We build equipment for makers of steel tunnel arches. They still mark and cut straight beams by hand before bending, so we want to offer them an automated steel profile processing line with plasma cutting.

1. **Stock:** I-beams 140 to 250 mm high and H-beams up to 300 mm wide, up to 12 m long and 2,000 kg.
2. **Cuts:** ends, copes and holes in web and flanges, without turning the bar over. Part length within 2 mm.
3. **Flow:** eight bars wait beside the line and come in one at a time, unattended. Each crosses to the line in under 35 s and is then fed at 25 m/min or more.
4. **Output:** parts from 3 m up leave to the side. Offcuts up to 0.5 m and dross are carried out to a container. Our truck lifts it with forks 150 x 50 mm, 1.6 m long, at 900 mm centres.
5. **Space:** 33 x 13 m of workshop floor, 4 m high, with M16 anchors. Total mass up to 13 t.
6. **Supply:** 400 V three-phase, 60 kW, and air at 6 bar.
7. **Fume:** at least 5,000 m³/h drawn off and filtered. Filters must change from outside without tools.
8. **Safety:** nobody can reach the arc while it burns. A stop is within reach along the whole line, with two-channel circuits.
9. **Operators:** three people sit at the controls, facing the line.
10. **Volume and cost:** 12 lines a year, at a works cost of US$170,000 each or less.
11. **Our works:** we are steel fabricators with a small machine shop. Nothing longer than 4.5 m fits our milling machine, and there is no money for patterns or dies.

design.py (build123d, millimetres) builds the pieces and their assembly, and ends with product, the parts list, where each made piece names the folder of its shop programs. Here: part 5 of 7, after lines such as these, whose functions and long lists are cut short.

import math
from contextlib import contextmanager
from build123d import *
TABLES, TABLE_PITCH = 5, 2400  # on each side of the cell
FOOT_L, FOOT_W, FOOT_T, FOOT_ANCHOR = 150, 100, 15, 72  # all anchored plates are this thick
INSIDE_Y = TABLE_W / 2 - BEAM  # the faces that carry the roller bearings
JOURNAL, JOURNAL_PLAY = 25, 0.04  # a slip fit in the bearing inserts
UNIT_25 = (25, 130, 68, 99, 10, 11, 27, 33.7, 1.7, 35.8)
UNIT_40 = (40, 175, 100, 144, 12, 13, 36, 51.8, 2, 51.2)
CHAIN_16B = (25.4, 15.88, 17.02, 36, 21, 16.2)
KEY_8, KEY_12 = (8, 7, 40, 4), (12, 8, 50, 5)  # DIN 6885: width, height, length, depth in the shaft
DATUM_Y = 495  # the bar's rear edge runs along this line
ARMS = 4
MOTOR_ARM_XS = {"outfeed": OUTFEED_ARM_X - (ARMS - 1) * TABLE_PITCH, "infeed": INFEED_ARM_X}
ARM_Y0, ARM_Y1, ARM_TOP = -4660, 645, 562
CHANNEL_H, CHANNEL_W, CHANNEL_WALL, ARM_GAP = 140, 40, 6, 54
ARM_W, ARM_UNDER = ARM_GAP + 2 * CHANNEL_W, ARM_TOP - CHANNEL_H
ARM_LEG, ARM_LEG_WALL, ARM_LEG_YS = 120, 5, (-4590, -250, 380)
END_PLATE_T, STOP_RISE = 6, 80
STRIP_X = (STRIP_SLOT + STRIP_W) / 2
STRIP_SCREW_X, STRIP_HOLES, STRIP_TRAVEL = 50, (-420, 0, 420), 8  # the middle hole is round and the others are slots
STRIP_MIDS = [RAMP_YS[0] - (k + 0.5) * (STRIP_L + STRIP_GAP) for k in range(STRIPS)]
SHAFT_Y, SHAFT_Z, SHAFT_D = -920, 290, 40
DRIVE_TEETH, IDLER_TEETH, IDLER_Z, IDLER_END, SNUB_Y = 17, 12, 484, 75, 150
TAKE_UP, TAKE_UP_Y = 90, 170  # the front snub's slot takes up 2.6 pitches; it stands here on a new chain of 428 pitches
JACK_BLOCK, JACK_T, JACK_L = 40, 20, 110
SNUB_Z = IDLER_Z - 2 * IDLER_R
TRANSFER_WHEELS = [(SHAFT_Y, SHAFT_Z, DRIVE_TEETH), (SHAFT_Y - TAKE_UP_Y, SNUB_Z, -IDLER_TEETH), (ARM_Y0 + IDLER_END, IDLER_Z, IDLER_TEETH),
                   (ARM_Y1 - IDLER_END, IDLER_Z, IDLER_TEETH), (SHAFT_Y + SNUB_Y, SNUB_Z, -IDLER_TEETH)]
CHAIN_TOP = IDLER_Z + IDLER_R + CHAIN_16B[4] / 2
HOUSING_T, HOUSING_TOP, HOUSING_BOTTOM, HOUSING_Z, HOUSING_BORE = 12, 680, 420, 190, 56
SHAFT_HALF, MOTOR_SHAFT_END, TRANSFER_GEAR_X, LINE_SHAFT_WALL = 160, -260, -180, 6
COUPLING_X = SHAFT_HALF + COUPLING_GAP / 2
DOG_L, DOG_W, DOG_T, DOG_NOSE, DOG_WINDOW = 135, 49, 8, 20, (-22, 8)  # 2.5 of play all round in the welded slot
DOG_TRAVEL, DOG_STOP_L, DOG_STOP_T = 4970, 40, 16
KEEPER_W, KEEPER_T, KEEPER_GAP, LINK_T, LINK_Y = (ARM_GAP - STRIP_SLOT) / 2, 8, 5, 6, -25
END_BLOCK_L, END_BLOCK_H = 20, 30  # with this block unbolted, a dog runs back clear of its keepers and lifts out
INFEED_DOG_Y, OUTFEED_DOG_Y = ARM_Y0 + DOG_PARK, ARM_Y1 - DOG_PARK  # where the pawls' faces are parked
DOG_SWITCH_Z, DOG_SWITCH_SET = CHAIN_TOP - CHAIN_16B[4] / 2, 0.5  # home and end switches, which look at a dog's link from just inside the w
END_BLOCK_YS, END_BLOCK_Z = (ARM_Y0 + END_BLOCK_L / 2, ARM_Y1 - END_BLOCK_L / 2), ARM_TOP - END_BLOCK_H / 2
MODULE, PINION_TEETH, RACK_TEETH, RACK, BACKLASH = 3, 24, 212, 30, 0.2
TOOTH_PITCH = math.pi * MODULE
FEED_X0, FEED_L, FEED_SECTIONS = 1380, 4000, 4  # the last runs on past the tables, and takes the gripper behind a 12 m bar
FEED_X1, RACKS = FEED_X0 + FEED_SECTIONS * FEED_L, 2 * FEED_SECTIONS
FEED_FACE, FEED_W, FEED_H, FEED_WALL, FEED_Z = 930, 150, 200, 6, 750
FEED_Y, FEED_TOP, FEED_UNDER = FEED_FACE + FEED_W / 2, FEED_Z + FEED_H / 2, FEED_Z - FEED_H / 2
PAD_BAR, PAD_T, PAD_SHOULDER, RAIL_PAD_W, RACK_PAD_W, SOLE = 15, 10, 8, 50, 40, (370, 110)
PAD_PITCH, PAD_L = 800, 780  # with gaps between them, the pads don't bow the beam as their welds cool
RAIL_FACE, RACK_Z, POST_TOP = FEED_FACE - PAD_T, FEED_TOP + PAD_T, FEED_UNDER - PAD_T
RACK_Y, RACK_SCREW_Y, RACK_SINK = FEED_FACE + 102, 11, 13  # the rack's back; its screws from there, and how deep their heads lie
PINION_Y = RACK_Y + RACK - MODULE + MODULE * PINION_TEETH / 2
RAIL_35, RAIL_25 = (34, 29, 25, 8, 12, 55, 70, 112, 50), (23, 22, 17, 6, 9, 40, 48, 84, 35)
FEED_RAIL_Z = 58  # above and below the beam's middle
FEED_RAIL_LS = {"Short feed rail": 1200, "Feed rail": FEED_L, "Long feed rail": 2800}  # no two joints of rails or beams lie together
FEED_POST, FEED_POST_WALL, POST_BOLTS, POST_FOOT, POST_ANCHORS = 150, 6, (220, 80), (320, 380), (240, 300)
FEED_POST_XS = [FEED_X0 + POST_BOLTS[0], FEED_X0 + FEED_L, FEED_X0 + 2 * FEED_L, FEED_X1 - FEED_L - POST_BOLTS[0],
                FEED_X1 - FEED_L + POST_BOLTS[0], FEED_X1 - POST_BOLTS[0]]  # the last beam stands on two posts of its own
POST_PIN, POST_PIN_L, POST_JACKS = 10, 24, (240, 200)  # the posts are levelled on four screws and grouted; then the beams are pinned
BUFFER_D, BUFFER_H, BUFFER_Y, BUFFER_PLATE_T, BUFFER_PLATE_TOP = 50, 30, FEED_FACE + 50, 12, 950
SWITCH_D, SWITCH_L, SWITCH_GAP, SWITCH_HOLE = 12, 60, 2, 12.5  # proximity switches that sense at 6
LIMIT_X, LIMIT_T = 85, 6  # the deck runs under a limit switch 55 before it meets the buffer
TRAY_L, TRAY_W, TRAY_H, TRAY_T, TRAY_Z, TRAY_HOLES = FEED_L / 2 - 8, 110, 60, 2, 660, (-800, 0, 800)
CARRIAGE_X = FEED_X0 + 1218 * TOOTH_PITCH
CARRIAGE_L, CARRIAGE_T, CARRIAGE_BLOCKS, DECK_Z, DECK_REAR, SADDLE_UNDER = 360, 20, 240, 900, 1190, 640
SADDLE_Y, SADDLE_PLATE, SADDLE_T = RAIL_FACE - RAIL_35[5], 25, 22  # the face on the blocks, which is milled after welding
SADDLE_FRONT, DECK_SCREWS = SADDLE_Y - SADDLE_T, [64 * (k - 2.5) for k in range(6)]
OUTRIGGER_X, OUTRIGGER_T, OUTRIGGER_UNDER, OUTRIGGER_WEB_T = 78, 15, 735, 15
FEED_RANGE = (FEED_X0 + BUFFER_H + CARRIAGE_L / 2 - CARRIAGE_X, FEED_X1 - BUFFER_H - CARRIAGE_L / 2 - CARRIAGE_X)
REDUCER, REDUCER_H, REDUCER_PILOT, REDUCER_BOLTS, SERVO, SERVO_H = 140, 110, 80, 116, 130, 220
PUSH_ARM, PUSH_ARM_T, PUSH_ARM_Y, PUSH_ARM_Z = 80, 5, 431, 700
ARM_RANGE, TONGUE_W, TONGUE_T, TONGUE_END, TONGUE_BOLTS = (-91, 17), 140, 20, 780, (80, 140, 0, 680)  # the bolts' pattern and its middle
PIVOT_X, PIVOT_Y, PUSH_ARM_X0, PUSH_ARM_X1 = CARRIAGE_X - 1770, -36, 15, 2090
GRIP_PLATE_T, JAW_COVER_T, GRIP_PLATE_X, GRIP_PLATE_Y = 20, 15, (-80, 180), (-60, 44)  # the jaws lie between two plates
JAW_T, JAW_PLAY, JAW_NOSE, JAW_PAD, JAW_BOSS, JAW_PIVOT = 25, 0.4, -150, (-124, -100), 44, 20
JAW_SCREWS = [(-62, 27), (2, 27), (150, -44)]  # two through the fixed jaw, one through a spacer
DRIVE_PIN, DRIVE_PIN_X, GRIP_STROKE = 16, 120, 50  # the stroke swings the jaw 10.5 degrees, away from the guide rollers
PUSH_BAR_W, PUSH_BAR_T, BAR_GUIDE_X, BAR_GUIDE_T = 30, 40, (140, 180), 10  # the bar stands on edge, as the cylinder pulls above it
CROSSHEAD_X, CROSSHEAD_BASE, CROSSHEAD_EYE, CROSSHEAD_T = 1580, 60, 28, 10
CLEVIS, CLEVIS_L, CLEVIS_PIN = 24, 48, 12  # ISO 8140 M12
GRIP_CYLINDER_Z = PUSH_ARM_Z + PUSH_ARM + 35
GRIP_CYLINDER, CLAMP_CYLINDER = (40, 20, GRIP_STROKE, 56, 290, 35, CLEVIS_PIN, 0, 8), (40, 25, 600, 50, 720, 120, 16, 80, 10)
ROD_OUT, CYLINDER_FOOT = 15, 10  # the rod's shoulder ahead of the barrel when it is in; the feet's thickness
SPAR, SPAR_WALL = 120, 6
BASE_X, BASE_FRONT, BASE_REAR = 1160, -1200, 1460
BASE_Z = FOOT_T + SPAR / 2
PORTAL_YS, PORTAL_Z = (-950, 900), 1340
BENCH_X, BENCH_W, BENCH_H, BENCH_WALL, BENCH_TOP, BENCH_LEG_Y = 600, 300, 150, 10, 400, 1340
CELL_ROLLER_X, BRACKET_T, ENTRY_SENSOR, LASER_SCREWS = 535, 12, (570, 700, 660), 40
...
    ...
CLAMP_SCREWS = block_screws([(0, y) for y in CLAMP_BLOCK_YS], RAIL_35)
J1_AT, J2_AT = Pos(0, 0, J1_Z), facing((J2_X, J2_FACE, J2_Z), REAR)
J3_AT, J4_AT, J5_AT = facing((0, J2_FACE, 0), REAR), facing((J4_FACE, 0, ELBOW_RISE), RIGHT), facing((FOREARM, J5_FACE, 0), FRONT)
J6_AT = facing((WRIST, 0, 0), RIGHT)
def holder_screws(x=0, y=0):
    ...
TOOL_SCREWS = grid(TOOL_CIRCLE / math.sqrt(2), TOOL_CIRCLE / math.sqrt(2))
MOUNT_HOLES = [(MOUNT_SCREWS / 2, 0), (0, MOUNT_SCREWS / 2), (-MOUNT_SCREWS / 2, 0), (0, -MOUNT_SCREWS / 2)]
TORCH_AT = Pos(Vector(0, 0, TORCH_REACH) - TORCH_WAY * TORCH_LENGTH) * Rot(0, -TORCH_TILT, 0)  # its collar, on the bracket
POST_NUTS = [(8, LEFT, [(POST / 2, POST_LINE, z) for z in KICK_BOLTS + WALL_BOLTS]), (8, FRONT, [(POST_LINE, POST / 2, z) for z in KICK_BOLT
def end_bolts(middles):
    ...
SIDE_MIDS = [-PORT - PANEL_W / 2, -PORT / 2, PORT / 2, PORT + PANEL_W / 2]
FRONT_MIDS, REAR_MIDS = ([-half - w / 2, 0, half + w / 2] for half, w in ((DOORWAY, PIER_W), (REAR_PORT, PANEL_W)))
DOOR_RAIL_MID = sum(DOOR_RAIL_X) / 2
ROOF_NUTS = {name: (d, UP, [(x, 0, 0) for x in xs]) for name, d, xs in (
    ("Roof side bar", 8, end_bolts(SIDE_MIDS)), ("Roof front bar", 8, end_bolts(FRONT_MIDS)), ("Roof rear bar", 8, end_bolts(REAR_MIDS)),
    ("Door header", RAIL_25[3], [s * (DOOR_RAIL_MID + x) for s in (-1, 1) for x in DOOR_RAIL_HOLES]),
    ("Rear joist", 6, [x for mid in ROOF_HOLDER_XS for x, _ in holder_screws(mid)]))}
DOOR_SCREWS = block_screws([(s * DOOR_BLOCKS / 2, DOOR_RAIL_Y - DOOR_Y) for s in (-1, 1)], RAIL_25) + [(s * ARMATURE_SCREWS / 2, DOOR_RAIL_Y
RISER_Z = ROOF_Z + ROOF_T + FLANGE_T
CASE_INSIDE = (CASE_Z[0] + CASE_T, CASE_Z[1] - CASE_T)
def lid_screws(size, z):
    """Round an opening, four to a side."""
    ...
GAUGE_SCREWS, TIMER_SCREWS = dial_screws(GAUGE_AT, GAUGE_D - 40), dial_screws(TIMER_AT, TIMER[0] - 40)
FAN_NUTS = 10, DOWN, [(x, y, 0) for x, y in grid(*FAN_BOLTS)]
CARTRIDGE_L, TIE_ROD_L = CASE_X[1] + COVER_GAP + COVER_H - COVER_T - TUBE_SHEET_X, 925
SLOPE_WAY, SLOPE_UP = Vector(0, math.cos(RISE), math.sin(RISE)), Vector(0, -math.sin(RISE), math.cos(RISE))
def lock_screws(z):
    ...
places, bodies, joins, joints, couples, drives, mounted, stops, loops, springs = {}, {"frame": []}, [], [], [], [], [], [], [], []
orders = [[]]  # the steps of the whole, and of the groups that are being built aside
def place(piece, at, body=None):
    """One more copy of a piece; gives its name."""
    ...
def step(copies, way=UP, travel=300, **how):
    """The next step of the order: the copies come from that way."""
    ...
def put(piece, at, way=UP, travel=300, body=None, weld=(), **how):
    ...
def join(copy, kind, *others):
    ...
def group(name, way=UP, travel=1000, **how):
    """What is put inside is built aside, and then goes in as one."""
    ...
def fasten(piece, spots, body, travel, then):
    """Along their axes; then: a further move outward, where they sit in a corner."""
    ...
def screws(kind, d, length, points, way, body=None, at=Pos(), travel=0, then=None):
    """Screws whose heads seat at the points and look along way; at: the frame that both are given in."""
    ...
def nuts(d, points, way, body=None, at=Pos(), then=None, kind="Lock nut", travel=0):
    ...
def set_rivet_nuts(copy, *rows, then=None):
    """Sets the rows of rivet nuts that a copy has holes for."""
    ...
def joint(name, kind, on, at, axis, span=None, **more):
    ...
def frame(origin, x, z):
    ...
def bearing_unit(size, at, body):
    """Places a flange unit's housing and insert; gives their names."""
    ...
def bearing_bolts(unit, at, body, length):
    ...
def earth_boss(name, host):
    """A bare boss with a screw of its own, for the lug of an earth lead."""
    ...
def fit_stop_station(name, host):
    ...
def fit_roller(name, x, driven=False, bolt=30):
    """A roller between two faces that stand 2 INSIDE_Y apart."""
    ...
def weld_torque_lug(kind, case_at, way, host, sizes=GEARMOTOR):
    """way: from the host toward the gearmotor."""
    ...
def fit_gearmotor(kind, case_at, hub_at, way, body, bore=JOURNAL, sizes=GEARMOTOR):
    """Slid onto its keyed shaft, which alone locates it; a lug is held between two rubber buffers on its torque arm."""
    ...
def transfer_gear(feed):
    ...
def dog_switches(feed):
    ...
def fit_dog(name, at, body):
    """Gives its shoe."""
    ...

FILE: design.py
def fit_arm(feed, number):
    """One transfer arm; its dog moves with that side's transfer, its drive sprocket with its line shaft."""
    name, x, infeed, motor = f"{feed} arm {number + 1}", MOTOR_ARM_XS[feed] + number * TABLE_PITCH, feed == "infeed", number == 0
    transfer, turning = f"{feed} transfer", f"{feed} transfer shaft"
    dog = transfer if motor else f"{name} dog"
    upright = frame((x, 0, 0), REAR, RIGHT)  # the chain's plane
    left = put("Switch arm channel" if motor else "Left arm channel", Pos(x - ARM_GAP / 2, 0, ARM_UNDER))
    guide = put("Chain guide", Pos(x, 0, CHAIN_TOP - CHAIN_16B[4]), RIGHT, weld=[left])
    home, ahead = (Pos(x, INFEED_DOG_Y), REAR) if infeed else (Pos(x, OUTFEED_DOG_Y) * Rot(0, 0, 180), FRONT)
    stop = put("Dog stop", home * Pos(0, DOG_TRAVEL + DOG_NOSE + DOG_STOP_L / 2, ARM_TOP), RIGHT, weld=[left])
    right = put("Right arm channel", Pos(x + ARM_GAP / 2, 0, ARM_UNDER), RIGHT, weld=[guide, stop])
    for s, channel in ((-1, left), (1, right)):
        put("Dog keeper", Pos(s * (ARM_GAP - KEEPER_W) / 2, 0) * home * Pos(0, DOG_NOSE, ARM_TOP), UP, 50, weld=[channel])
        put("Skid ramp", Pos(x + s * STRIP_X, 0, ARM_TOP), UP, 50, weld=[channel])
    put("Return strip", Pos(x, 0, ARM_UNDER), DOWN, weld=[left, right])
    put("Arm end plate", Pos(x, ARM_Y0 - END_PLATE_T, ARM_UNDER), FRONT, weld=[left, right])
    rear = put("Arm stop plate" if infeed else "Arm end plate", Pos(x, ARM_Y1, ARM_UNDER), REAR, weld=[left, right])
    if not infeed:
        put("Gap plate", Pos(x, 0), REAR, weld=[rear])
    plates = [put("Housing plate", Pos(x + dx, SHAFT_Y, SHAFT_Z), DOWN, weld=[channel]) for dx, channel in ((-ARM_GAP / 2 - HOUSING_T, left), (ARM_GAP / 2, right))]
    for y in ARM_LEG_YS:
        leg = put("Arm leg", Pos(x, y, FOOT_T), DOWN, weld=[left, right])
        mounted.append(put("Arm foot", Pos(x, y, 0), DOWN, weld=[leg]))
        if (number, y) == (STOP_ARM, ARM_LEG_YS[0]):
            fit_stop_station(f"{feed} deck", leg)
    housing, jack_y = ARM_GAP / 2 + HOUSING_T, SHAFT_Y - SNUB_Y - (TAKE_UP + JACK_BLOCK) / 2
    for way, plate in zip((LEFT, RIGHT), plates):
        put("Jack lug", frame(Vector(x, jack_y, SNUB_Z) + way * housing, way.cross(FRONT), FRONT), way, 50, weld=[plate])
    if motor:
        weld_torque_lug("Transfer", transfer_gear(feed), LEFT, plates[0])

    gaps = chain_pins(CHAIN_16B, TRANSFER_WHEELS)[1]
    tooth = 360 / DRIVE_TEETH
    axis = upright * Pos(SHAFT_Y, SHAFT_Z) * Rot(0, 0, gaps[0] - tooth * round((gaps[0] + 90) / tooth))  # its keys look down
    with group(f"{name} drive sprocket", DOWN):
        sprocket = put("Drive sprocket", axis, body=turning)
    with group(f"{name} shaft", LEFT, 500):
        shaft = put("Motor shaft" if motor else "Arm shaft", axis, body=turning)
        join(put("Shaft key", axis * Pos(SHAFT_D / 2 - KEY_12[3], 0, 0), axis.x_axis.direction, 20, turning), "press", shaft)
    screws("Set screw", 8, 16, [(0, SHAFT_D / 2 + 16, 15)], REAR, turning, axis, then=DOWN * 200)
    for way in (LEFT, RIGHT):
        seat = frame(Vector(x, SHAFT_Y, SHAFT_Z) + way * housing, FRONT * way.X, way)
        unit = bearing_unit("Shaft", seat, turning)
        step(unit, way, 260)
        bearing_bolts(UNIT_40, seat, turning, 25)
    idlers = []
    for k, ((y, z, teeth), gap) in enumerate(list(zip(TRANSFER_WHEELS, gaps))[1:]):
        idler = joint(f"{name} idler {k + 1}", "hinge", "frame", (x, y, z), RIGHT)
        half, bolt = (housing + JACK_T, 140) if k == 0 else (housing, 100) if teeth < 0 else (ARM_GAP / 2 + CHANNEL_WALL, 90)
        with group(idler, DOWN if teeth < 0 else UP):
            put("Idler sleeve", upright * Pos(y, z))
            idlers.append((idler, put("Idler sprocket", upright * Pos(y, z) * Rot(0, 0, gap), RIGHT, body=idler), teeth))
        for way in (LEFT, RIGHT) if k == 0 else ():
            put("Take-up block", facing(Vector(x, y, z) + way * housing, way), way, 50)
        screws("Hex bolt", 16, bolt, [(x + half, y, z)], RIGHT)
        nuts(16, [(x - half, y, z)], LEFT)
    screws("Hex bolt", 10, JACK_L, [(x + s * (housing + JACK_T / 2 + 2), SHAFT_Y - TAKE_UP_Y - JACK_BLOCK / 2 - JACK_L, SNUB_Z) for s in (-1, 1)], FRONT)
    chain = put("Transfer chain", upright, in_place="threaded")
    couples.extend({"follows": idler, "drive": turning, "between": [copy, sprocket], "belt": chain, "crossed": teeth < 0} for idler, copy, teeth in idlers)

    at = home * Pos(0, 0, CHAIN_TOP)
    joint(dog, "slide", "frame", at.position, ahead, (0, DOG_TRAVEL))
    with group(f"{name} dog", path=[list(-ahead * (END_BLOCK_L - 1)), [0, 0, 200]]):
        shoe = fit_dog(f"{name} pawl", at, dog)
    end = Pos(x, END_BLOCK_YS[not infeed], END_BLOCK_Z)
    put("End block", end, UP, 50)
    screws("Hex bolt", 8, 80, [(ARM_GAP / 2 + CHANNEL_WALL, 0, 0)], RIGHT, at=end)
    nuts(8, [(-ARM_GAP / 2 - CHANNEL_WALL, 0, 0)], LEFT, at=end, travel=40)
    for s in (-1, 1):
        step([place("Wear strip", Pos(x + s * STRIP_X, mid, ARM_TOP) * Rot(0, 0, 90 - 90 * s)) for mid in STRIP_MIDS], UP, 50)
    fasten("Strip screw", [Pos(x + s * STRIP_SCREW_X, mid + y, ARM_TOP) for s in (-1, 1) for mid in STRIP_MIDS for y in STRIP_HOLES], None, 40, None)
    if motor:
        joint(turning, "hinge", "frame", axis.position, RIGHT)
        for spot in dog_switches(feed):
            put("Proximity switch", spot, LEFT, SWITCH_L + 5)
            switch_nut(spot, CHANNEL_WALL - DOG_SWITCH_SET, DOWN)
        join(put("Transfer gear key", axis * Pos(SHAFT_D / 2 - KEY_12[3], 0, TRANSFER_GEAR_X), axis.x_axis.direction, 20, turning), "press", shaft)
        unit = fit_gearmotor("Transfer", transfer_gear(feed), axis * Pos(0, 0, TRANSFER_GEAR_X), LEFT, turning, SHAFT_D)
        drives.append({"joint": transfer, "by": unit, "rated": 5900, "peak": 10000, "speed": 170, "brake": True})
        couples.append({"follows": turning, "drive": transfer, "between": [sprocket, shoe], "belt": chain})
    else:
        couples.append({"follows": dog, "drive": turning, "between": [shoe, sprocket], "belt": chain})
    return shaft


def fit_transfers():
    """The arms are lowered between the tables and anchored; then a line shaft is laid in its couplings from each to the next."""
    for feed, first in MOTOR_ARM_XS.items():
        turning, shafts = f"{feed} transfer shaft", []
        for k in range(ARMS):
            with group(f"{feed} arm {k + 1}"):
                shafts.append(fit_arm(feed, k))
        for k, pair in enumerate(zip(shafts, shafts[1:])):
            x = first + k * TABLE_PITCH
            spots = [Pos(u, SHAFT_Y, SHAFT_Z) for u in (x + COUPLING_X, x + TABLE_PITCH - COUPLING_X)]
            bases = [put("Coupling base", at * Rot(180, 0, 0), DOWN, 100, turning) for at in spots]
            line = put("Line shaft", frame((x + TABLE_PITCH / 2, SHAFT_Y, SHAFT_Z), DOWN, RIGHT), UP, 100, turning)
            caps = [put("Coupling cap", at, UP, 100, turning) for at in spots]
            for half, shaft in zip(bases + caps, 2 * pair):
                join(half, "clamp", shaft, line)


def fit_rail(piece, at, size, holes, length):
    copy = put(piece, at, at.z_axis.direction, 100)
    screws("Cap screw", size[3], length, [(x, 0, size[1] - size[4]) for x in holes], UP, at=at)
    return copy


def fit_cylinder(piece, size, at, body, way):
    """A foot-mounted cylinder whose rod meets a lug; at: its rod's shoulder."""
    carrier, feet = None if size is CLAMP_CYLINDER else "push arm", cylinder_feet(size)
    unit = place(piece, at, carrier), place(f"{piece} rod", at, body)
    step(unit, path=[list(-way * 40), [0, 0, 200]])
    screws("Cap screw", size[8], 25 if carrier else 20, [(x, y, CYLINDER_FOOT - size[5]) for x, y in feet], UP, carrier, at)
    if carrier:
        nuts(size[8], [(x, y, -size[5] - PUSH_ARM_T) for x, y in feet], DOWN, carrier, at)
    return list(unit)


def switch_nut(at, depth, way):
    """A thin nut on a proximity switch, that far behind its face; way: UP if it comes from the face."""
    fasten("Switch nut", [at * facing((0, 0, -depth), way)], None, (depth if way == UP else SWITCH_L - depth) + 1, None)


def limit_switch(end, way):
    """Looks down on the deck's path, at that end of the beam."""
    return facing((end + way.X * LIMIT_X, FEED_Y, DECK_Z + CARRIAGE_T + SWITCH_GAP), DOWN)


def fit_push_arm(web):
    at, body = Pos(PIVOT_X, PUSH_ARM_Y, PUSH_ARM_Z), "push arm"
    spots = [Pos(CARRIAGE_X + x, y, OUTRIGGER_UNDER + TONGUE_T + OUTRIGGER_WEB_T) for x, y in grid(*TONGUE_BOLTS)]
    with group(body, FRONT, 400):
        arm = put("Push arm", at, body=body)
        put("Arm tongue", Pos(CARRIAGE_X, 0, OUTRIGGER_UNDER), REAR, body=body, weld=[arm])
        put("Bar guide", at, DOWN, body=body, weld=[arm])
        put("Gripper plate", at * Pos(0, 0, -GRIP_PLATE_T), DOWN, body=body, weld=[arm])
        fit_gripper(at)
    washers = [place("Plain washer", spot, body) for spot in spots]
    step(washers, UP, 50)
    fasten("Hex bolt M16x35", [spot * Pos(0, 0, PLAIN_WASHER[2]) for spot in spots], body, 40, None)
    joint(body, "slide", "feed", (CARRIAGE_X, TONGUE_BOLTS[3], OUTRIGGER_UNDER + TONGUE_T), REAR, ARM_RANGE, holds_by=[washers[0], web])
    stops.extend({"joint": body, "at": end, "between": [orders[-1][-1]["put"][0], web]} for end in ARM_RANGE)


def fit_feed():
    caps = []
    for k, x in enumerate(FEED_POST_XS):
        with group(f"feed post {k + 1}"):
            foot = put("Feed post foot", Pos(x, FEED_Y))
            post = put("Feed post", Pos(x, FEED_Y, FOOT_T) * Rot(0, 0, 90), weld=[foot])
            for s in (-1, 1):
                put("Feed post gusset", Pos(x, FEED_Y + s * FEED_POST / 2, FOOT_T) * Rot(0, 0, 90 - 90 * s), weld=[foot, post])
            caps.append(put("Feed post cap", Pos(x, FEED_Y, POST_TOP - FOOT_T), weld=[post]))
            screws("Hex bolt", 16, 35, [(u, v, 35) for u, v in grid(*POST_JACKS, x, FEED_Y)], UP)
            if k == 0:
                earth_boss("feed beam", post)
        mounted.append(foot)
    rail_zs, soles = [FEED_Z + s * FEED_RAIL_Z for s in (-1, 1)], {}
    for k in range(FEED_SECTIONS):
        x = FEED_X0 + (k + 0.5) * FEED_L
        with group(f"feed beam {k + 1}"):
            beam = put("Feed beam", Pos(x, FEED_Y, FEED_Z))
            for u in (x - FEED_L / 2 + (n + 0.5) * PAD_PITCH for n in range(FEED_L // PAD_PITCH)):
                for z in rail_zs:
                    put("Rail pad", facing((u, FEED_FACE, z - RAIL_35[0] / 2), FRONT), FRONT, 50, weld=[beam])
                put("Rack pad", Pos(u, RACK_Y, FEED_TOP), UP, 50, weld=[beam])
            for s in (-1, 1):
                soles[x + s * (FEED_L - SOLE[0]) / 2] = put("Beam sole", frame((x + s * FEED_L / 2, FEED_Y, FEED_UNDER), LEFT * s, DOWN), DOWN, 50, weld=[beam])
            if k in (0, FEED_SECTIONS - 1):
                plate = put("Buffer plate", Pos(FEED_X1 if k else FEED_X0 - BUFFER_PLATE_T, FEED_Y), RIGHT if k else LEFT, weld=[beam])
                put("Limit bracket", Pos(FEED_X1 if k else FEED_X0, FEED_Y, BUFFER_PLATE_TOP) * Rot(0, 0, 180 * (k > 0)), weld=[plate])
            if k == FEED_SECTIONS - 1:
                fit_stop_station("feed", plate)
    screws("Hex bolt", 10, 30, [(u, v, POST_TOP - FOOT_T) for x in FEED_POST_XS for u, v in grid(*POST_BOLTS, x, FEED_Y)], DOWN)
    pins = [(cap, u) for cap, x in zip(caps, FEED_POST_XS) for u, _, _ in post_pins(x)]
    for cap, u in pins:
        sole = soles[min(soles, key=lambda middle: abs(middle - u))]
        join(put("Post pin", Pos(u, FEED_Y, POST_TOP - FOOT_T), DOWN, 50), "press", cap, sole)
    for z, way in zip(rail_zs, (1, -1)):
        x = FEED_X0
        for piece in ("Short feed rail", *["Feed rail"] * (FEED_SECTIONS - 1), "Long feed rail")[::way]:
            length = FEED_RAIL_LS[piece]
            fit_rail(piece, facing((x + length / 2, RAIL_FACE, z), FRONT), RAIL_35, feed_holes(length), 35)
            x += length
    rack = put("Rack", Pos(FEED_X0, RACK_Y, RACK_Z))
    screws("Cap screw", 8, 35, [(FEED_X0 + x, RACK_Y + RACK_SCREW_Y, RACK_Z + RACK - RACK_SINK) for x in RACK_HOLES], UP)
    for k in range(2 * FEED_SECTIONS):
        x = FEED_X0 + (k + 0.5) * FEED_L / 2
        put("Cable tray", Pos(x, FEED_FACE + FEED_W, TRAY_Z), REAR)
        screws("Cap screw", 6, 10, [(x + u, FEED_FACE + FEED_W + TRAY_T, TRAY_Z + TRAY_H - 20) for u in TRAY_HOLES], REAR)

    x = CARRIAGE_X
    joint("feed", "slide", "frame", (x, RAIL_FACE, FEED_Z), RIGHT, FEED_RANGE)
    for u, z in grid(CARRIAGE_BLOCKS, 2 * FEED_RAIL_Z, x, FEED_Z):
        put("Rail block", facing((u, RAIL_FACE, z), FRONT), RIGHT, FEED_X1 - u + 100, "feed")
    with group("carriage", FRONT, 400):
        saddle = put("Carriage saddle", Pos(x, SADDLE_Y), body="feed")
        outriggers = [put("Outrigger", Pos(x + s * OUTRIGGER_X, 0), FRONT, body="feed", weld=[saddle]) for s in (-1, 1)]
        web = put("Outrigger web", Pos(x, 0, OUTRIGGER_UNDER + TONGUE_T), DOWN, body="feed", weld=[saddle, *outriggers])
        deck = put("Carriage deck", Pos(x, PINION_Y, DECK_Z), body="feed")
        screws("Cap screw", 12, 40, [(x + u, SADDLE_Y - SADDLE_T / 2, DECK_Z + CARRIAGE_T) for u in DECK_SCREWS], UP, "feed")
    screws("Cap screw", 8, 30, [(x + u, SADDLE_FRONT, z) for u, z in SADDLE_SCREWS], FRONT, "feed")
    fit_push_arm(web)
    top = Pos(x, PINION_Y, DECK_Z + CARRIAGE_T)
    unit = [place("Feed reducer", top, "feed"), place("Feed servo", top * Pos(0, 0, REDUCER_H), "feed"), place("Feed pinion", top * Rot(0, 0, -90), "feed pinion")]
    step(unit, UP, 100)
    screws("Cap screw", 8, 25, [(u, v, 14) for u, v in grid(REDUCER_BOLTS, REDUCER_BOLTS)], UP, "feed", top)
    joint("feed pinion", "hinge", "feed", top.position, UP)
    couples.append({"follows": "feed pinion", "drive": "feed", "ratio": -360 / (PINION_TEETH * TOOTH_PITCH), "between": [unit[2], rack]})
    drives.append({"joint": "feed", "by": unit[1:], "rated": 3300, "peak": 9500, "speed": 500, "brake": True})
    for end, way in ((FEED_X0, RIGHT), (FEED_X1, LEFT)):
        buffer = put("Buffer", facing((end, BUFFER_Y, DECK_Z + CARRIAGE_T / 2), way), way, 20)
        at = limit_switch(end, way)
        put("Proximity switch", at, UP, 70)
        switch_nut(at, BUFFER_PLATE_TOP - at.position.Z, UP)
        switch_nut(at, BUFFER_PLATE_TOP + LIMIT_T - at.position.Z, DOWN)
        stops.append({"joint": "feed", "at": FEED_RANGE[way.X < 0], "between": [deck, buffer]})


def fit_gripper(at):
    """The cylinder draws the push bar back, and its pin swings the jaw shut."""
    jaws, rod_z = at * Pos(0, 0, -GRIP_PLATE_T - JAW_T), GRIP_CYLINDER_Z - PUSH_ARM_Z
    joint("gripper", "slide", "push arm", (at * Pos(CROSSHEAD_X, 0, 0)).position, LEFT, (0, GRIP_STROKE))
    with group("push bar", path=[[BAR_DRAW, 0, 0], [0, 0, -200]]):
        bar = put("Push bar", at, body="gripper")
        put("Crosshead", at * Pos(CROSSHEAD_X, 0, PUSH_BAR_T), body="gripper", weld=[bar])
    unit = fit_cylinder("Gripper cylinder", GRIP_CYLINDER, at * Pos(GRIP_ROD_X, 0, rod_z) * Rot(0, 0, 180), "gripper", LEFT)
    screws("Cap screw", CLEVIS_PIN, 40, [(CROSSHEAD_X, -CLEVIS / 2, rod_z)], FRONT, "gripper", at)
    nuts(CLEVIS_PIN, [(CROSSHEAD_X, CLEVIS / 2, rod_z)], REAR, "gripper", at)
    drives.append({"joint": "gripper", "by": unit, "rated": 7500, "peak": 10000, "speed": 25, "brake": True})
    join(put("Drive pin", at * Pos(DRIVE_PIN_X, 0, PUSH_BAR_T - DRIVE_PIN_L), DOWN, 100, "gripper"), "press", bar)
    pivot = jaws * Pos(0, PIVOT_Y)
    joint("jaw", "hinge", "push arm", pivot.position, UP)
    put("Swing jaw", pivot * Pos(0, 0, JAW_PLAY / 2), DOWN, 50, "jaw")
    step([place("Fixed jaw", jaws, "push arm"), place("Jaw spacer", jaws * Pos(*JAW_SCREWS[2]), "push arm")], DOWN, 50)
    put("Jaw cover", jaws * Pos(0, 0, -JAW_COVER_T), DOWN, 50, "push arm")
    put("Jaw pivot", pivot * facing((0, 0, JAW_T), DOWN), DOWN, 70, "push arm")
    screws("Cap screw", 12, 55, [(x, y, -JAW_COVER_T) for x, y in JAW_SCREWS], DOWN, "push arm", jaws)
    loops.append({"between": ["jaw", "gripper"], "type": "slot", "at": list((jaws * Pos(DRIVE_PIN_X, 0, JAW_T / 2)).position), "axis": [0, 0, 1],
                  "along": list(RIGHT.rotate(Axis.Z, JAW_TAIL))})


def fit_clamp_roller(name, at, on):
    """A hardened roller on two ball bearings; at: where it begins on its post."""
    body, way = None if on == "frame" else on, at.z_axis.direction
    joint(name, "hinge", on, at.position, way)
    with group(name, way, CLAMP_ROLLER_L + 40):
        roller = put("Clamp roller", at, body=name)
        for z, side in ((0, -way), (CLAMP_ROLLER_L - BALL_BEARING[2], way)):
            if z:
                put("Bearing spacer", at, way, CLAMP_ROLLER_L, body)
            rings = place("Ball bearing inner ring", at * Pos(0, 0, z), body), place("Ball bearing outer ring", at * Pos(0, 0, z), name)
            step(rings, side, 30)
            join(rings[1], "press", roller)
    put("Heavy washer", at * Pos(0, 0, CLAMP_ROLLER_L), way, POST_THREAD_L + 5, body)
    nuts(POST_THREAD, [(0, 0, CLAMP_ROLLER_L + HEAVY_WASHER[2])], UP, body, at)


def brush_at(side):
    return Pos(side * (BENCH_X + BENCH_W / 2 + BRUSH_BRACKET_T), BRUSH_Y) * Rot(0, 0, 90 - 90 * side)


def column_at(side, y):
    """Its face for the light curtain looks across the port."""
    return Pos(side * BASE_X, y, BASE_Z + SPAR / 2) * Rot(0, 0, 180 * (y > 0))


def fit_machine_frame():
    along_x = lambda x, y, z: frame((x, y, z), REAR, RIGHT)
    with group("machine frame", UP, 1500):
        front = put("Base front spar", along_x(-BASE_X - SPAR / 2, BASE_FRONT, BASE_Z))
        put("Cable cover", Pos(0, BASE_FRONT - SPAR / 2, BASE_Z), FRONT, weld=[front])
        beams, benches, portals = [], [], []
        for s in (-1, 1):
            x = s * BASE_X
            side = put("Base side spar", frame((x, BASE_FRONT + SPAR / 2, BASE_Z), LEFT, REAR), weld=[front])
            columns = [put("Portal column", column_at(s, y), weld=[side]) for y in PORTAL_YS]
            portals += columns
            beams.append(put("Portal beam", Pos(x, 0, PORTAL_Z) * (Rot(0, 180, 0) if s < 0 else Rot()), weld=columns))
            stub = put("Bench stub", Pos(s * BENCH_X, BASE_FRONT, BASE_Z + SPAR / 2) * Rot(0, 0, 180), weld=[front])
            benches.append(put("Left bench" if s < 0 else "Right bench", Pos(s * BENCH_X, 0, BENCH_TOP), weld=[stub]))
            leg = put("Bench leg", Pos(s * BENCH_X, BENCH_LEG_Y, FOOT_T), DOWN, weld=[benches[-1]])
            for at, on in ((Pos(x, BASE_FRONT + SPAR), side), (Pos(x, PORTAL_YS[1] + SPAR), side), (Pos(s * BENCH_X, BENCH_LEG_Y) * Rot(0, 0, 180), leg)):
                mounted.append(put("Frame pad", at * Rot(0, 0, 90 + 90 * s), DOWN, 50, weld=[on]))
            for y in (-INSIDE_Y - BRACKET_T, INSIDE_Y):
                put("Roller bracket", Pos(s * CELL_ROLLER_X, y, BENCH_TOP), weld=[benches[-1]])
            pad = put("Datum pad", Pos(s * CLAMP_X, DATUM_Y + CLAMP_ROLLER_D / 2, BENCH_TOP), weld=[benches[-1]])
            put("Datum post", Pos(s * CLAMP_X, DATUM_Y + CLAMP_ROLLER_D / 2, CLAMP_ROLLER_Z), weld=[pad])
            put("Brush bracket", brush_at(s), weld=[benches[-1]])
        put("Sensor bracket", Pos(*ENTRY_SENSOR[:2], BENCH_TOP), weld=benches[1:])
        put("Portal tie", along_x(SPAR / 2 - BASE_X, PORTAL_YS[0], PORTAL_Z), weld=beams)
        spars = []
        for y in (ROBOT_Y + s * (PEDESTAL - PEDESTAL_WALL) / 2 for s in (-1, 1)):
            stools = [put("Pedestal stool", Pos(s * BENCH_X, y, BENCH_TOP), weld=[on]) for s, on in zip((-1, 1), benches)]
            spars.append(put("Pedestal spar", along_x(20 - BENCH_X - BENCH_W / 2, y, BENCH_TOP + STOOL_H + SPAR / 2), weld=stools))
        column = put("Pedestal column", Pos(0, ROBOT_Y), weld=spars)
        put("Pedestal plate", Pos(0, ROBOT_Y, ROBOT_Z - PEDESTAL_T), weld=[column])
        earth_boss("machine frame", side)
        for beam in beams:
            set_rivet_nuts(beam, HOLD_DOWN_NUTS)
        for column in portals:
            set_rivet_nuts(column, LIGHT_NUTS)
        fit_stop_station("cell", columns[0])
    put("Measuring laser", facing(ENTRY_SENSOR, FRONT))
    screws("Cap screw", 6, 20, [(0, s * LASER_SCREWS / 2, -BRACKET_T) for s in (-1, 1)], DOWN, at=facing(ENTRY_SENSOR, FRONT))
    for s, end in ((1, "entry"), (-1, "exit")):
        fit_roller(f"{end} roller", s * CELL_ROLLER_X, bolt=25)
        fit_clamp_roller(f"{end} datum roller", Pos(s * CLAMP_X, DATUM_Y + CLAMP_ROLLER_D / 2, CLAMP_ROLLER_Z), "frame")
        fit_side_clamp(f"{end} clamp", s * CLAMP_X)
        fit_hold_down(f"{end} hold-down", s)
        put("Contact brush", brush_at(s), RIGHT * s, 50)
        screws("Cap screw", 8, 16, brush_screws(BRUSH_FOOT_T), RIGHT, at=brush_at(s))
        for at in (column_at(s, y) * Pos(0, SPAR / 2) for y in PORTAL_YS):
            put("Light curtain", at, at.y_axis.direction, 50)
            screws("Cap screw", 6, 16, [(0, LIGHT_TAB, z) for z in LIGHT_SCREWS], REAR, at=at)


def fit_side_clamp(name, x):
    joint(name, "slide", "frame", (x, CLAMP_OPEN_Y, CLAMP_PLATE_Z), REAR, (0, CLAMP_CYLINDER[2]))
    fit_rail("Clamp rail", Pos(x, CLAMP_RAIL_Y, BENCH_TOP) * Rot(0, 0, 90), RAIL_35, CLAMP_RAIL_HOLES, 25)
    for y in CLAMP_BLOCK_YS:
        put("Rail block", Pos(x, CLAMP_OPEN_Y + y, BENCH_TOP) * Rot(0, 0, 90), FRONT, 300, name)
    at = Pos(x, CLAMP_OPEN_Y, CLAMP_PLATE_Z)
    with group(f"{name} slide", UP, 300):
        slide = put("Clamp slide", at, body=name)
        put("Clamp lug", at * Pos(0, CLAMP_PLATE[0]), FRONT, body=name, weld=[slide])
        put("Clamp post", Pos(x, CLAMP_OPEN_Y, CLAMP_ROLLER_Z), body=name, weld=[slide])
    screws("Cap screw", 8, 35, [(u, v, CLAMP_PLATE_T) for u, v in CLAMP_SCREWS], UP, name, at)
    fit_clamp_roller(f"{name} roller", Pos(x, CLAMP_OPEN_Y, CLAMP_ROLLER_Z), name)
    rod = Pos(x, CLAMP_ROD_Y, BENCH_TOP + CLAMP_CYLINDER[5])
    unit = fit_cylinder("Clamp cylinder", CLAMP_CYLINDER, rod * Rot(0, 0, 90), name, REAR)
    nuts(16, [(0, LUG_T, 0)], REAR, name, rod)
    cut = LEFT if x > 0 else RIGHT
    put("Spark hood", at * Pos(0, SPARK_HOOD_Y) * Rot(0, 0, 180 * (x < 0)), UP, 200, name)
    screws("Cap screw", 6, 10, [(cut.X * (CLAMP_PLATE_W / 2 + SPARK_HOOD_T), y, CLAMP_PLATE_T / 2) for y in SPARK_HOOD_SCREWS], cut, name, at)
    drives.append({"joint": name, "by": unit, "rated": 5000, "peak": 7500, "speed": 100, "brake": True})


def fit_hold_down(name, side):
    at = Pos(side * HOLD_X, HOLD_Y, HOLD_PLATE_Z)
    joint(name, "slide", "frame", at.position, DOWN, (0, HOLD_STROKE))
    unit = [place("Hold-down cylinder", at), place("Hold-down rod", at, name)]
    step(unit, LEFT * side, 100)
    screws("Cap screw", 10, 110, [(-side * HOLD_BODY[0] / 2, y, z) for y, z in grid(*HOLD_SCREWS, 0, PORTAL_Z - HOLD_PLATE_Z)], LEFT * side, at=at)
    axle = facing((side * HOLD_X, HOLD_Y + HOLD_LUG_Y - HOLD_POST_L, HOLD_ROLLER_Z), FRONT)
    with group(f"{name} fork", DOWN, 100):
        plate = put("Hold-down plate", at, body=name)
        lug = put("Hold-down lug", Pos(side * HOLD_X, HOLD_Y + HOLD_LUG_Y, HOLD_ROLLER_Z), DOWN, body=name, weld=[plate])
        put("Hold-down post", axle, FRONT, body=name, weld=[lug])
    screws("Cap screw", 8, 30, [(x, y, -HOLD_PLATE_T) for x, y in grid(*HOLD_PLATE_SCREWS)], DOWN, name, at)
    fit_clamp_roller(f"{name} roller", axle, name)
    drives.append({"joint": name, "by": unit, "rated": 3200, "peak": 4800, "speed": 100, "brake": True})


BASE_AT = Pos(0, ROBOT_Y, ROBOT_Z) * Rot(0, 0, -90)
ARM_AT = BASE_AT * Pos(J2_X, 0, J2_Z)
ELBOW_AT = ARM_AT * Pos(0, 0, UPPER_ARM)
FOREARM_AT = ELBOW_AT * Pos(0, 0, ELBOW_RISE)
WRIST_AT = FOREARM_AT * Pos(FOREARM, 0, 0) * Rot(0, 90, 0)
TOOL_AT = WRIST_AT * J6_AT * Rot(0, 0, 90)
TORCH_TIP = (TOOL_AT * Pos(0, 0, TORCH_REACH)).position
ARM_HOLDERS = {"J3": ELBOW_AT * Pos(ELBOW_PAD), "J4": FOREARM_AT * Pos(FOREARM_PAD)}
ROOF_HOLDERS = [facing((x, ROOF_SHEET_W / 2, WALL_TOP), DOWN) for x in ROOF_HOLDER_XS]

def fit_lead_holder(at, length, body=None):
    put("Lead holder", at, at.z_axis.direction, 50, body)
    screws("Cap screw", 6, length, [(x, y, HOLDER_FOOT_T) for x, y in holder_screws()], UP, body, at)


def fit_robot():
    parts = [place(link, at, body) for link, at, body in (("Robot base", BASE_AT, None), ("Robot turret", BASE_AT, "J1"), ("Robot upper arm", ARM_AT, "J2"),
             ("Robot elbow", ELBOW_AT, "J3"), ("Robot forearm", FOREARM_AT, "J4"), ("Robot wrist", WRIST_AT, "J5"))]
    # joint, what it stands on, drive, its place, the axis, range, ratio, rated and peak torque, speed
    for name, on, size, at, axis, span, ratio, rated, peak, speed in (
            ("J1", "frame", "Main", BASE_AT * J1_AT, UP, (-170, 170), 121, 1000, 2500, 180),
            ("J2", "J1", "Main", BASE_AT * J2_AT, RIGHT, (-90, 150), 141, 1200, 2900, 170),
            ("J3", "J2", "Elbow", ELBOW_AT * J3_AT, LEFT, (-85, 150), 121, 500, 1200, 180),
            ("J4", "J3", "Forearm", ELBOW_AT * J4_AT, FRONT, (-180, 180), 81, 150, 400, 300),
            ("J5", "J4", "Roll", FOREARM_AT * J5_AT, RIGHT, (-215, 35), 100, 87, 204, 300),
            ("J6", "J5", "Wrist", TOOL_AT, DOWN, (-360, 360), 50, 20, 44, 500)):
        carrier, turner = (name, on) if name == "J3" else (on, name)  # the elbow carries its own motor
        body = None if carrier == "frame" else carrier
        case, servo = place(f"{size} reducer", at, body), place(f"{size} servo", at, body)
        output, rotor = place("Tool flange" if name == "J6" else f"{size} reducer output", at, turner), place(f"{size} servo rotor", at, f"{name} rotor")
        joint(name, "hinge", on, at.position, axis, span)
        joint(f"{name} rotor", "hinge", carrier, at.position, axis)
        couples.append({"follows": f"{name} rotor", "drive": name, "ratio": -ratio, "between": [rotor, output], "unit": True})
        drives.append({"joint": name, "by": [servo, rotor], "rated": rated, "peak": peak, "speed": speed, "brake": True})
        parts += [case, servo, output, rotor]
    step(parts, UP, 500)
    for x, y in grid(ROBOT_BOLTS, ROBOT_BOLTS):
        screws("Cap screw", 16, 50, [(x, y, ROBOT_FOOT_T)], UP, at=BASE_AT)
    for body, at in ARM_HOLDERS.items():
        fit_lead_holder(at, 16, body)
    put("Breakaway mount", TOOL_AT, DOWN, 50, "J6")
    screws("Cap screw", 6, 20, [(x, y, 10) for x, y in TOOL_SCREWS], UP, "J6", TOOL_AT, 90)
    with group("torch", DOWN, 100):
        put("Torch bracket", TOOL_AT, body="J6")
        at = TOOL_AT * TORCH_AT
        step([place("Torch", at, "J6"), place("Torch nozzle", at, "J6")], -at.z_axis.direction, 300)
        screws("Cap screw", 6, 16, [(0, s * TORCH_SCREWS / 2, TORCH_PLATE_T) for s in (-1, 1)], UP, "J6", at)
        put("Measuring laser", TOOL_AT * Pos(LASER_X, 0, MOUNT_H + TORCH_PLATE_T), DOWN, 50, "J6")
        screws("Cap screw", 6, 16, [(LASER_X, s * LASER_SCREWS / 2, MOUNT_H) for s in (-1, 1)], DOWN, "J6", TOOL_AT)
    screws("Cap screw", 6, 16, [(x, y, MOUNT_H + TORCH_PLATE_T) for x, y in MOUNT_HOLES], UP, "J6", TOOL_AT)


def wall_frame(inward):
    """A wall's frame: x along it, y up, z inward from the panels' faces."""
    return frame(inward * (PANEL_SET - (CELL_X if inward.X else CELL_Y)), UP.cross(inward), inward)


def seam(wall, points, way, posts=False):
    """Cap screws through two flanges with nuts, or through one into a tube's rivet nuts; the heads look along way."""
    way, inward = Vector(way), wall.z_axis.direction * 50
    screws("Cap screw", 8, 20 if posts else 16, [Vector(x, y, PANEL_BOLT) + way * PANEL_T for x, y in points], way, at=wall, then=inward)
    if not posts:
        nuts(8, [Vector(x, y, PANEL_BOLT) - way * PANEL_T for x, y in points], -way, at=wall, then=inward, kind="Nut")


def fit_enclosure():
    y = DOOR_Y + DOOR_DEPTH / 2
    with group("door track"):
        track = put("Door track", Pos(0, y))
        for x in DOOR_TRACK_LEGS:
            leg = put("Trough leg", Pos(x, y), DOWN, weld=[track])
            mounted.append(put("Table foot", Pos(x, y), DOWN, 50, weld=[leg]))
    with group("enclosure", UP, 3000):  # bolted up beside the line and lowered over the machine frame
        fit_walls()
        fit_roof()


def fit_walls():
    for k, (sx, sy) in enumerate(((-1, -1), (1, -1), (1, 1), (-1, 1))):
        at = Pos(sx * (CELL_X - POST / 2), sy * (CELL_Y - POST / 2)) * Rot(0, 0, 90 * k)
        with group(f"post {k + 1}", Vector(sx, sy, 0).normalized(), 400):
            foot = put("Post foot", at)
            post = put("Front post" if sy < 0 else "Corner post", at, weld=[foot])
            if (sx, sy) == (1, 1):
                earth_boss("enclosure", post)
            set_rivet_nuts(post, *POST_NUTS)
        mounted.append(foot)
    for inward in (FRONT, LEFT, RIGHT, REAR):
        wall, out = wall_frame(inward), -inward
        stand = lambda piece, x, z: put(piece, wall * Pos(x, z), out, 45)
        mids = SIDE_MIDS if inward.X else FRONT_MIDS if inward.Y > 0 else REAR_MIDS
        w, kind = (PIER_W, "Pier") if inward.Y > 0 else (PANEL_W, "Wall")
        for x in (mids[0], mids[-1]):
            s = math.copysign(1, x)
            stand("Pier kick panel" if kind == "Pier" else "Kick panel", x, KICK_Z0)
            if inward == LEFT and (wall * Pos(x, 0)).position.Y < 0:
                with group("air inlet", out, 45):
                    sheet = put("Inlet wall panel", wall * Pos(x, KICK_Z1))
                    for piece, z in (("Inlet foot", INLET_ZS[0]), ("Air inlet", INLET_ZS[1])):
                        put(piece, wall * Pos(x, z, -INLET_DEPTH), out, weld=[sheet])
            else:
                stand(f"{kind} panel", x, KICK_Z1)
            seam(wall, [(x + s * w / 2, z) for z in KICK_BOLTS + WALL_BOLTS], LEFT * s, posts=True)
            seam(wall, [(u, KICK_Z1) for u in end_bolts([x])], REAR)
        edge = mids[-1] - w / 2
        if inward.X:
            for x in mids[1:3]:
                stand("Port panel", x, PORT_TOP)
            seam(wall, [(x, z) for x in (-edge, 0, edge) for z in WALL_BOLTS[1:]], RIGHT)
            fit_curtain(wall, out)
        elif inward.Y > 0:
            stand("Sill panel", 0, KICK_Z0)
            stand("Lintel panel", 0, LINTEL_Z)
            seam(wall, [(x, z) for x in (-edge, edge) for z in KICK_BOLTS[:1] + LINTEL_BOLTS], RIGHT)
        else:
            put("Rear panel", wall * Pos(0, REAR_PORT_TOP), UP, 2400)
            seam(wall, [(x, z) for x in (-edge, edge) for z in KICK_BOLTS[1:] + WALL_BOLTS], RIGHT)


def fit_roof():
    with group("roof", UP, WALL_TOP):
        sides = [put("Roof side bar", Pos(ROOF_BAR / 2 - CELL_X, 0, WALL_TOP) * Rot(0, 0, 90))]
        bars = [put(piece, Pos(0, y, WALL_TOP), weld=sides) for piece, y in (("Roof front bar", ROOF_BAR / 2 - CELL_Y), ("Door header", DOOR_RAIL_Y),
                ("Roof joist", -ROOF_SHEET_W / 2), ("Rear joist", ROOF_SHEET_W / 2), ("Roof rear bar", CELL_Y - ROOF_BAR / 2))]
        sides.append(put("Roof side bar", Pos(CELL_X - ROOF_BAR / 2, 0, WALL_TOP) * Rot(0, 0, 90), weld=bars))
        sheets = [put("Roof sheet" if k else "Roof middle sheet", Pos(0, k * ROOF_SHEET_W, ROOF_Z), weld=sides) for k in (-1, 0, 1)]
        for s, piece in ((-1, "Left roof trim"), (1, "Right roof trim")):
            put(piece, Pos(s * (CELL_X + 2 * PANEL_T - TRIM_W / 2), -CELL_Y - 2 * PANEL_T, ROOF_Z + ROOF_T + PANEL_T) * Rot(0, 180, 0), weld=sheets[:1])
            for x in (DOOR_RAIL_X[0] - DOOR_STOP_T, DOOR_RAIL_X[1]):
                put("Door stop", Pos(s * x, DOOR_RAIL_Y, WALL_TOP) * Rot(0, 0, 90 - 90 * s), DOWN, weld=bars[1:2])
            put("Lock plate", lock_at(s), DOWN, weld=bars[1:2])
        for bar in sides + bars:
            if row := ROOF_NUTS.get(bar.rpartition("-")[0]):
                set_rivet_nuts(bar, row)
        for s, name in ((-1, "left door"), (1, "right door")):
            fit_door(name, s)
        for at in ROOF_HOLDERS:
            fit_lead_holder(at, 20)
    for inward, mids in ((LEFT, SIDE_MIDS), (RIGHT, SIDE_MIDS), (REAR, FRONT_MIDS), (FRONT, REAR_MIDS)):
        seam(wall_frame(inward), [(x, WALL_TOP) for x in end_bolts(mids)], FRONT, posts=True)


def fit_curtain(wall, out):
    at = wall * Pos(0, PORT_TOP) * Rot(-90, 0, 0) * Rot(0, 0, 180)
    put("Curtain angle", at, out, 60)
    points = [(x, PANEL_BOLT) for x in end_bolts(SIDE_MIDS[1:3])]
    screws("Cap screw", 8, 16, [(x, y, PANEL_T) for x, y in points], UP, at=at, then=-out * 50)
    nuts(8, [(x, y, -CURTAIN_ANGLE_T) for x, y in points], DOWN, at=at, kind="Nut")
    put("Entry curtain" if out.X > 0 else "Exit curtain", at, out, 20)
    put("Curtain bar", at * Pos(0, -CURTAIN_T), out, 20)
    screws("Cap screw", 6, 20, [(x, -CURTAIN_T - CURTAIN_ANGLE_T, CURTAIN_SCREW_Z) for x in CURTAIN_SCREWS], FRONT, at=at)
    nuts(6, [(x, CURTAIN_ANGLE_T, CURTAIN_SCREW_Z) for x in CURTAIN_SCREWS], REAR, at=at)


def door_switch(side):
    """Looks through the inner stop at the door's block, from just behind the stop's face."""
    return facing((side * (DOOR_RAIL_X[0] - SWITCH_GAP), DOOR_RAIL_Y + side * DOOR_SWITCH[0], WALL_TOP + DOOR_SWITCH[1]), RIGHT * side)


def lock_at(side):
    return Pos(side * LOCK_X, LOCK_Y, LOCK_Z)


def fit_door(name, side):
    put("Proximity switch", door_switch(side), RIGHT * side, SWITCH_L + 5)
    switch_nut(door_switch(side), DOOR_STOP_T - SWITCH_GAP, DOWN)
    joint(name, "slide", "frame", (side * DOOR_X, DOOR_RAIL_Y, DOOR_TOP), LEFT * side, (0, DOOR_TRAVEL))
    hung = lambda x: facing((side * x, DOOR_RAIL_Y, WALL_TOP), DOWN)
    step([place("Door rail", hung(DOOR_RAIL_MID)), *(place("Door block", hung(DOOR_X + s * DOOR_BLOCKS / 2), name) for s in (-1, 1))], DOWN, 60)
    screws("Cap screw", 6, 30, [(x, 0, RAIL_25[1] - RAIL_25[4]) for x in DOOR_RAIL_HOLES], UP, at=hung(DOOR_RAIL_MID))
    at = frame((side * DOOR_X, DOOR_Y, DOOR_Z0), LEFT, REAR)
    with group(name, REAR, 60):
        leaf = put("Door leaf", at, body=name)
        join(put("Door pane", at * Pos(0, PANE_Z - DOOR_Z0, PANEL_T), REAR, body=name), "glue", leaf)
        step([place("Door handle", at * Pos(s * HANDLE_X, HANDLE_Z - DOOR_Z0), name) for s in (-1, 1)], FRONT, 50)
        nuts(6, [(x, y, PANEL_T) for x, y in grid(2 * HANDLE_X, HANDLE_L, 0, HANDLE_Z - DOOR_Z0)], UP, name, at)
    put("Lock armature", Pos(side * DOOR_X, DOOR_RAIL_Y, DOOR_TOP), REAR, 80, name)
    screws("Cap screw", 6, 10, [(x, DOOR_TOP - DOOR_Z0 - PANEL_T, z) for x, z in DOOR_SCREWS], FRONT, name, at)
    put("Guard lock", lock_at(side), DOWN, 50)
    screws("Cap screw", 6, 55, lock_screws(-LOCK[2]), DOWN, at=lock_at(side))


def fit_panel_device(piece, at, wall, then=None, length=40, nut="Panel nut", **how):
    put(piece, at, at.z_axis.direction, length + 20, **how)
    fasten(nut, [at * facing((0, 0, -wall), DOWN)], None, length, then)


def stick_gasket(piece, at, host):
    join(put(piece, at, at.z_axis.direction, 30), "glue", host)


def fit_extraction():
    mid = Pos(CASE_MID.X, CASE_MID.Y)
    with group("collector casing"):
        bottom = put("Collector lid", mid * Pos(0, 0, CASE_Z[0]))
        left = put("Collector inlet side", Pos(CASE_X[0], CASE_MID.Y), weld=[bottom])
        front = put("Collector front", Pos(CASE_MID.X, CASE_Y[0]), weld=[bottom, left])
        shelf = put("Fan shelf", Pos(FAN_X, CASE_MID.Y, SHELF_Z), weld=[left, front])
        sheet = put("Tube sheet", Pos(TUBE_SHEET_X, CASE_MID.Y), weld=[shelf, front])
        for y, z in CARTRIDGES:
            rod = put("Tie rod", facing((TUBE_SHEET_X - DIVIDER_T + TIE_ROD_L, y, z), RIGHT), RIGHT, 50, weld=[sheet])
            for turn in FIN_ANGLES:
                put("Yoke fin", Pos(TUBE_SHEET_X, y, z) * Rot(turn, 0, 0), RIGHT, 50, weld=[sheet, rod])
        long_rib = lambda y, z, way, on: put("Collector long rib", frame((CASE_X[0] + CASE_T, y, z), REAR, RIGHT), way, 50, weld=[on])
        short_rib = lambda x, z, way, on: put("Collector short rib", frame((x, CASE_Y[0] + CASE_T + RIB, z), LEFT, REAR), way, 50, weld=[on])
        for z in RIB_ZS:
            long_rib(CASE_Y[0] + CASE_T + RIB / 2, z, REAR, front)
        rear = put("Collector rear", Pos(CASE_MID.X, CASE_Y[1]), REAR, weld=[bottom, left, shelf, sheet])
        for z in RIB_ZS:
            long_rib(CASE_Y[1] - CASE_T - RIB / 2, z, FRONT, rear)
        with group("service side", RIGHT):
            right = put("Collector service side", Pos(CASE_X[1], CASE_MID.Y))
            for z in RIB_ZS:
                short_rib(CASE_X[1] - CASE_T - RIB / 2, z, LEFT, right)
        join(right, "weld", bottom, front, rear)
        short_rib(CASE_MID.X, CASE_Z[0] - RIB / 2, DOWN, bottom)
        put("Collector lid", mid * Pos(0, 0, CASE_INSIDE[1]), weld=[left, right, front, rear])
        for x, y in grid(CASE_L - FOOT_W, CASE_W - FOOT_W):
            leg = put("Collector leg", mid * Pos(x, y, FOOT_T), DOWN, weld=[bottom])
            mounted.append(put("Table foot", mid * Pos(x, y) * Rot(0, 0, 180 * (x > 0)), DOWN, weld=[leg]))
        box = Pos(CASE_X[0], DUCT_Y, DUCT_LOW)
        floor = put("Inlet box half", box * Rot(180, 0, 0), LEFT, weld=[left])
        hood = put("Inlet box half", box, LEFT, weld=[left, floor])
        put("Inlet box end", box * Pos(FLANGE_T - INLET_BOX[0], 0), LEFT, weld=[floor, hood])
        grille, hatch = frame((CASE_X[0], CASE_MID.Y, GRILLE_Z), FRONT, LEFT), frame((HATCH_X, CASE_Y[1], HATCH_Z), LEFT, REAR)
        put("Grille frame", grille, LEFT, 20, weld=[left])
        put("Hatch frame", hatch, REAR, 20, weld=[rear])
        earth_boss("collector", left)
    to_hatch = lambda x, z: Vector(HATCH_X - x, CASE_W / 2, HATCH_Z - z)  # what goes in from inside comes through the hatch
    set_rivet_nuts(shelf, FAN_NUTS, then=Vector(-800, 0, 300))
    fit_panel_device("Cable gland", facing((CASE_X[0], GLAND_Y, GLAND_Z), LEFT), CASE_T, to_hatch(CASE_X[0], GLAND_Z), 20, "Gland nut")
    fit_panel_device("Cable gland", Pos(SHELF_GLAND_X, GLAND_Y, SHELF_Z), DIVIDER_T, to_hatch(SHELF_GLAND_X, SHELF_Z), 20, "Gland nut",
                     path=[[0, 0, 80], [0, 200, 0], [-800, 0, 0]])
    put("Pulse header", Pos(HEADER_X, CASE_MID.Y, HEADER_Z), LEFT, 800)
    screws("Cap screw", 10, 20, [(TUBE_SHEET_X, CASE_MID.Y + y, HEADER_Z) for y in HEADER_BOLT_YS], RIGHT, then=Vector(1200, 0, -150))
    fan = put("Extraction fan", Pos(FAN_X, CASE_MID.Y, SHELF_Z), path=[[0, 0, 45], [-800, 0, 0]])
    screws("Hex bolt", 10, 30, [(x, y, SHELF_Z + 10) for x, y in grid(*FAN_BOLTS, FAN_X, CASE_MID.Y)], UP, then=UP * 60)
    stick_gasket("Outlet gasket", grille * Pos(-OUTLET_AT[0], SHELF_Z + OUTLET_AT[1] - GRILLE_Z), fan)
    stick_gasket("Grille gasket", grille, left)
    put("Fan grille", Pos(CASE_X[0] - LID_FRAME_T, CASE_MID.Y, GRILLE_Z), LEFT, 50)
    screws("Cap screw", 6, 10, [(x, y, LID_FRAME_T + CASE_T) for x, y in lid_screws(GRILLE, 0)], UP, at=grille)
    face = lambda y, z: facing((CASE_X[1], y, z), RIGHT)
    for piece, at, points in (("Pressure gauge", GAUGE_AT, GAUGE_SCREWS), ("Pulse timer", TIMER_AT, TIMER_SCREWS)):
        put(piece, face(*at), RIGHT, 50)
        screws("Cap screw", 5, 10, [(CASE_X[1] - CASE_T, y, z) for y, z in points], LEFT)
    fit_panel_device("Signal lamp", face(*LAMP_AT), CASE_T, Vector(HATCH_X - CASE_X[1], 0, HATCH_Z - LAMP_AT[1]))
    join(put("Dust bin", Pos(HATCH_X, CASE_MID.Y, CASE_INSIDE[0]), path=[[0, 0, 100], [0, 1200, 0]]), "rests", bottom)
    stick_gasket("Hatch gasket", hatch, rear)
    put("Dust hatch", Pos(HATCH_X, CASE_Y[1] + LID_FRAME_T, HATCH_Z), REAR, 50)
    screws("Cap screw", 6, 10, [(x, y, LID_FRAME_T + CASE_T) for x, y in lid_screws(HATCH, 0)], UP, at=hatch)
    for spot in CARTRIDGES:
        stick_gasket("Cover gasket", face(*spot), right)
    cover = CASE_X[1] + COVER_GAP + COVER_H
    for piece, x, turn in (("Filter cartridge", TUBE_SHEET_X, 0), ("Cartridge cover", cover, 180), ("Cover knob", cover, 0)):
        step([place(piece, facing((x, y, z), RIGHT) * Rot(turn, 0, 0)) for y, z in CARTRIDGES], RIGHT, 1000)

    top, low = DUCT_Z - DUCT_BEND, DUCT_LOW + DUCT_BEND
    with group("duct", UP, 1000):
        last = put("Duct flange", Pos(0, 0, RISER_Z - FLANGE_T))
        for piece, at, x, way in (("Riser duct", (0, 0, RISER_Z), RIGHT, UP), ("Duct elbow", (0, 0, top), RIGHT, UP),
                                  ("Roof duct", (DUCT_BEND, 0, DUCT_Z), DOWN, RIGHT), ("Duct elbow", (DUCT_X - DUCT_BEND, 0, DUCT_Z), REAR, RIGHT),
                                  ("Side duct", (DUCT_X, DUCT_BEND, DUCT_Z), DOWN, REAR), ("Duct elbow", (DUCT_X, DUCT_Y - DUCT_BEND, DUCT_Z), DOWN, REAR),
                                  ("Drop duct", (DUCT_X, DUCT_Y, top), REAR, DOWN), ("Duct elbow", (DUCT_X, DUCT_Y, low), RIGHT, DOWN),
                                  ("Duct flange", (DUCT_X + DUCT_BEND, DUCT_Y, DUCT_LOW), REAR, RIGHT)):
            last = put(piece, frame(at, x, way), way, 100, weld=[last])
    for at, wall in ((Pos(0, 0, RISER_Z), ROOF_T), (facing((DUCT_X + DUCT_BEND, DUCT_Y, DUCT_LOW), LEFT), CASE_T)):
        for x, y in grid(FLANGE_BOLTS, FLANGE_BOLTS):
            screws("Cap screw", 8, 20, [(x, y, 0)], UP, at=at)
        nuts(8, [(x, y, -FLANGE_T - wall) for x, y in grid(FLANGE_BOLTS, FLANGE_BOLTS)], DOWN, at=at)


def fit_belt_shaft(name, piece, y, z, gap):
    """A keyed shaft with two sprockets, in flange units outside the trough."""
    axis = frame((0, y, z), REAR, RIGHT) * Rot(0, 0, gap)
    joint(name, "hinge", "frame", axis.position, RIGHT)
    sprockets = [place("Belt sprocket", axis * Pos(0, 0, s * SCRAP_CHAIN_X), name) for s in (-1, 1)]
    step(sprockets, SLOPE_WAY if y > 0 else UP, 300)
    with group(piece.lower(), LEFT, 1200):
        shaft = put(piece, axis, body=name)
        for x in (-SCRAP_CHAIN_X, SCRAP_CHAIN_X):
            join(put("Roller key", axis * Pos(JOURNAL / 2 - KEY_8[3], 0, x), axis.x_axis.direction, 20, name), "press", shaft)
    screws("Set screw", 8, 16, [(0, -JOURNAL / 2 - 16, s * SCRAP_CHAIN_X + 21) for s in (-1, 1)], FRONT, name, axis)
    for way in (LEFT, RIGHT):
        seat = frame(axis.position + way * (TROUGH_X + TROUGH_T), UP, way)
        step(bearing_unit("Roller", seat, name), way, 250)
        bearing_bolts(UNIT_25, seat, name, 30)
        nuts(UNIT_25[4], [(s * UNIT_25[3] / 2, 0, -TROUGH_T) for s in (-1, 1)], DOWN, at=seat, then=REAR * 120, travel=14.5)
    return axis, shaft, sprockets


SCRAP_GEAR_AT = frame((SCRAP_GEAR_X, HEAD_Y, HEAD_Z), FRONT, RIGHT)
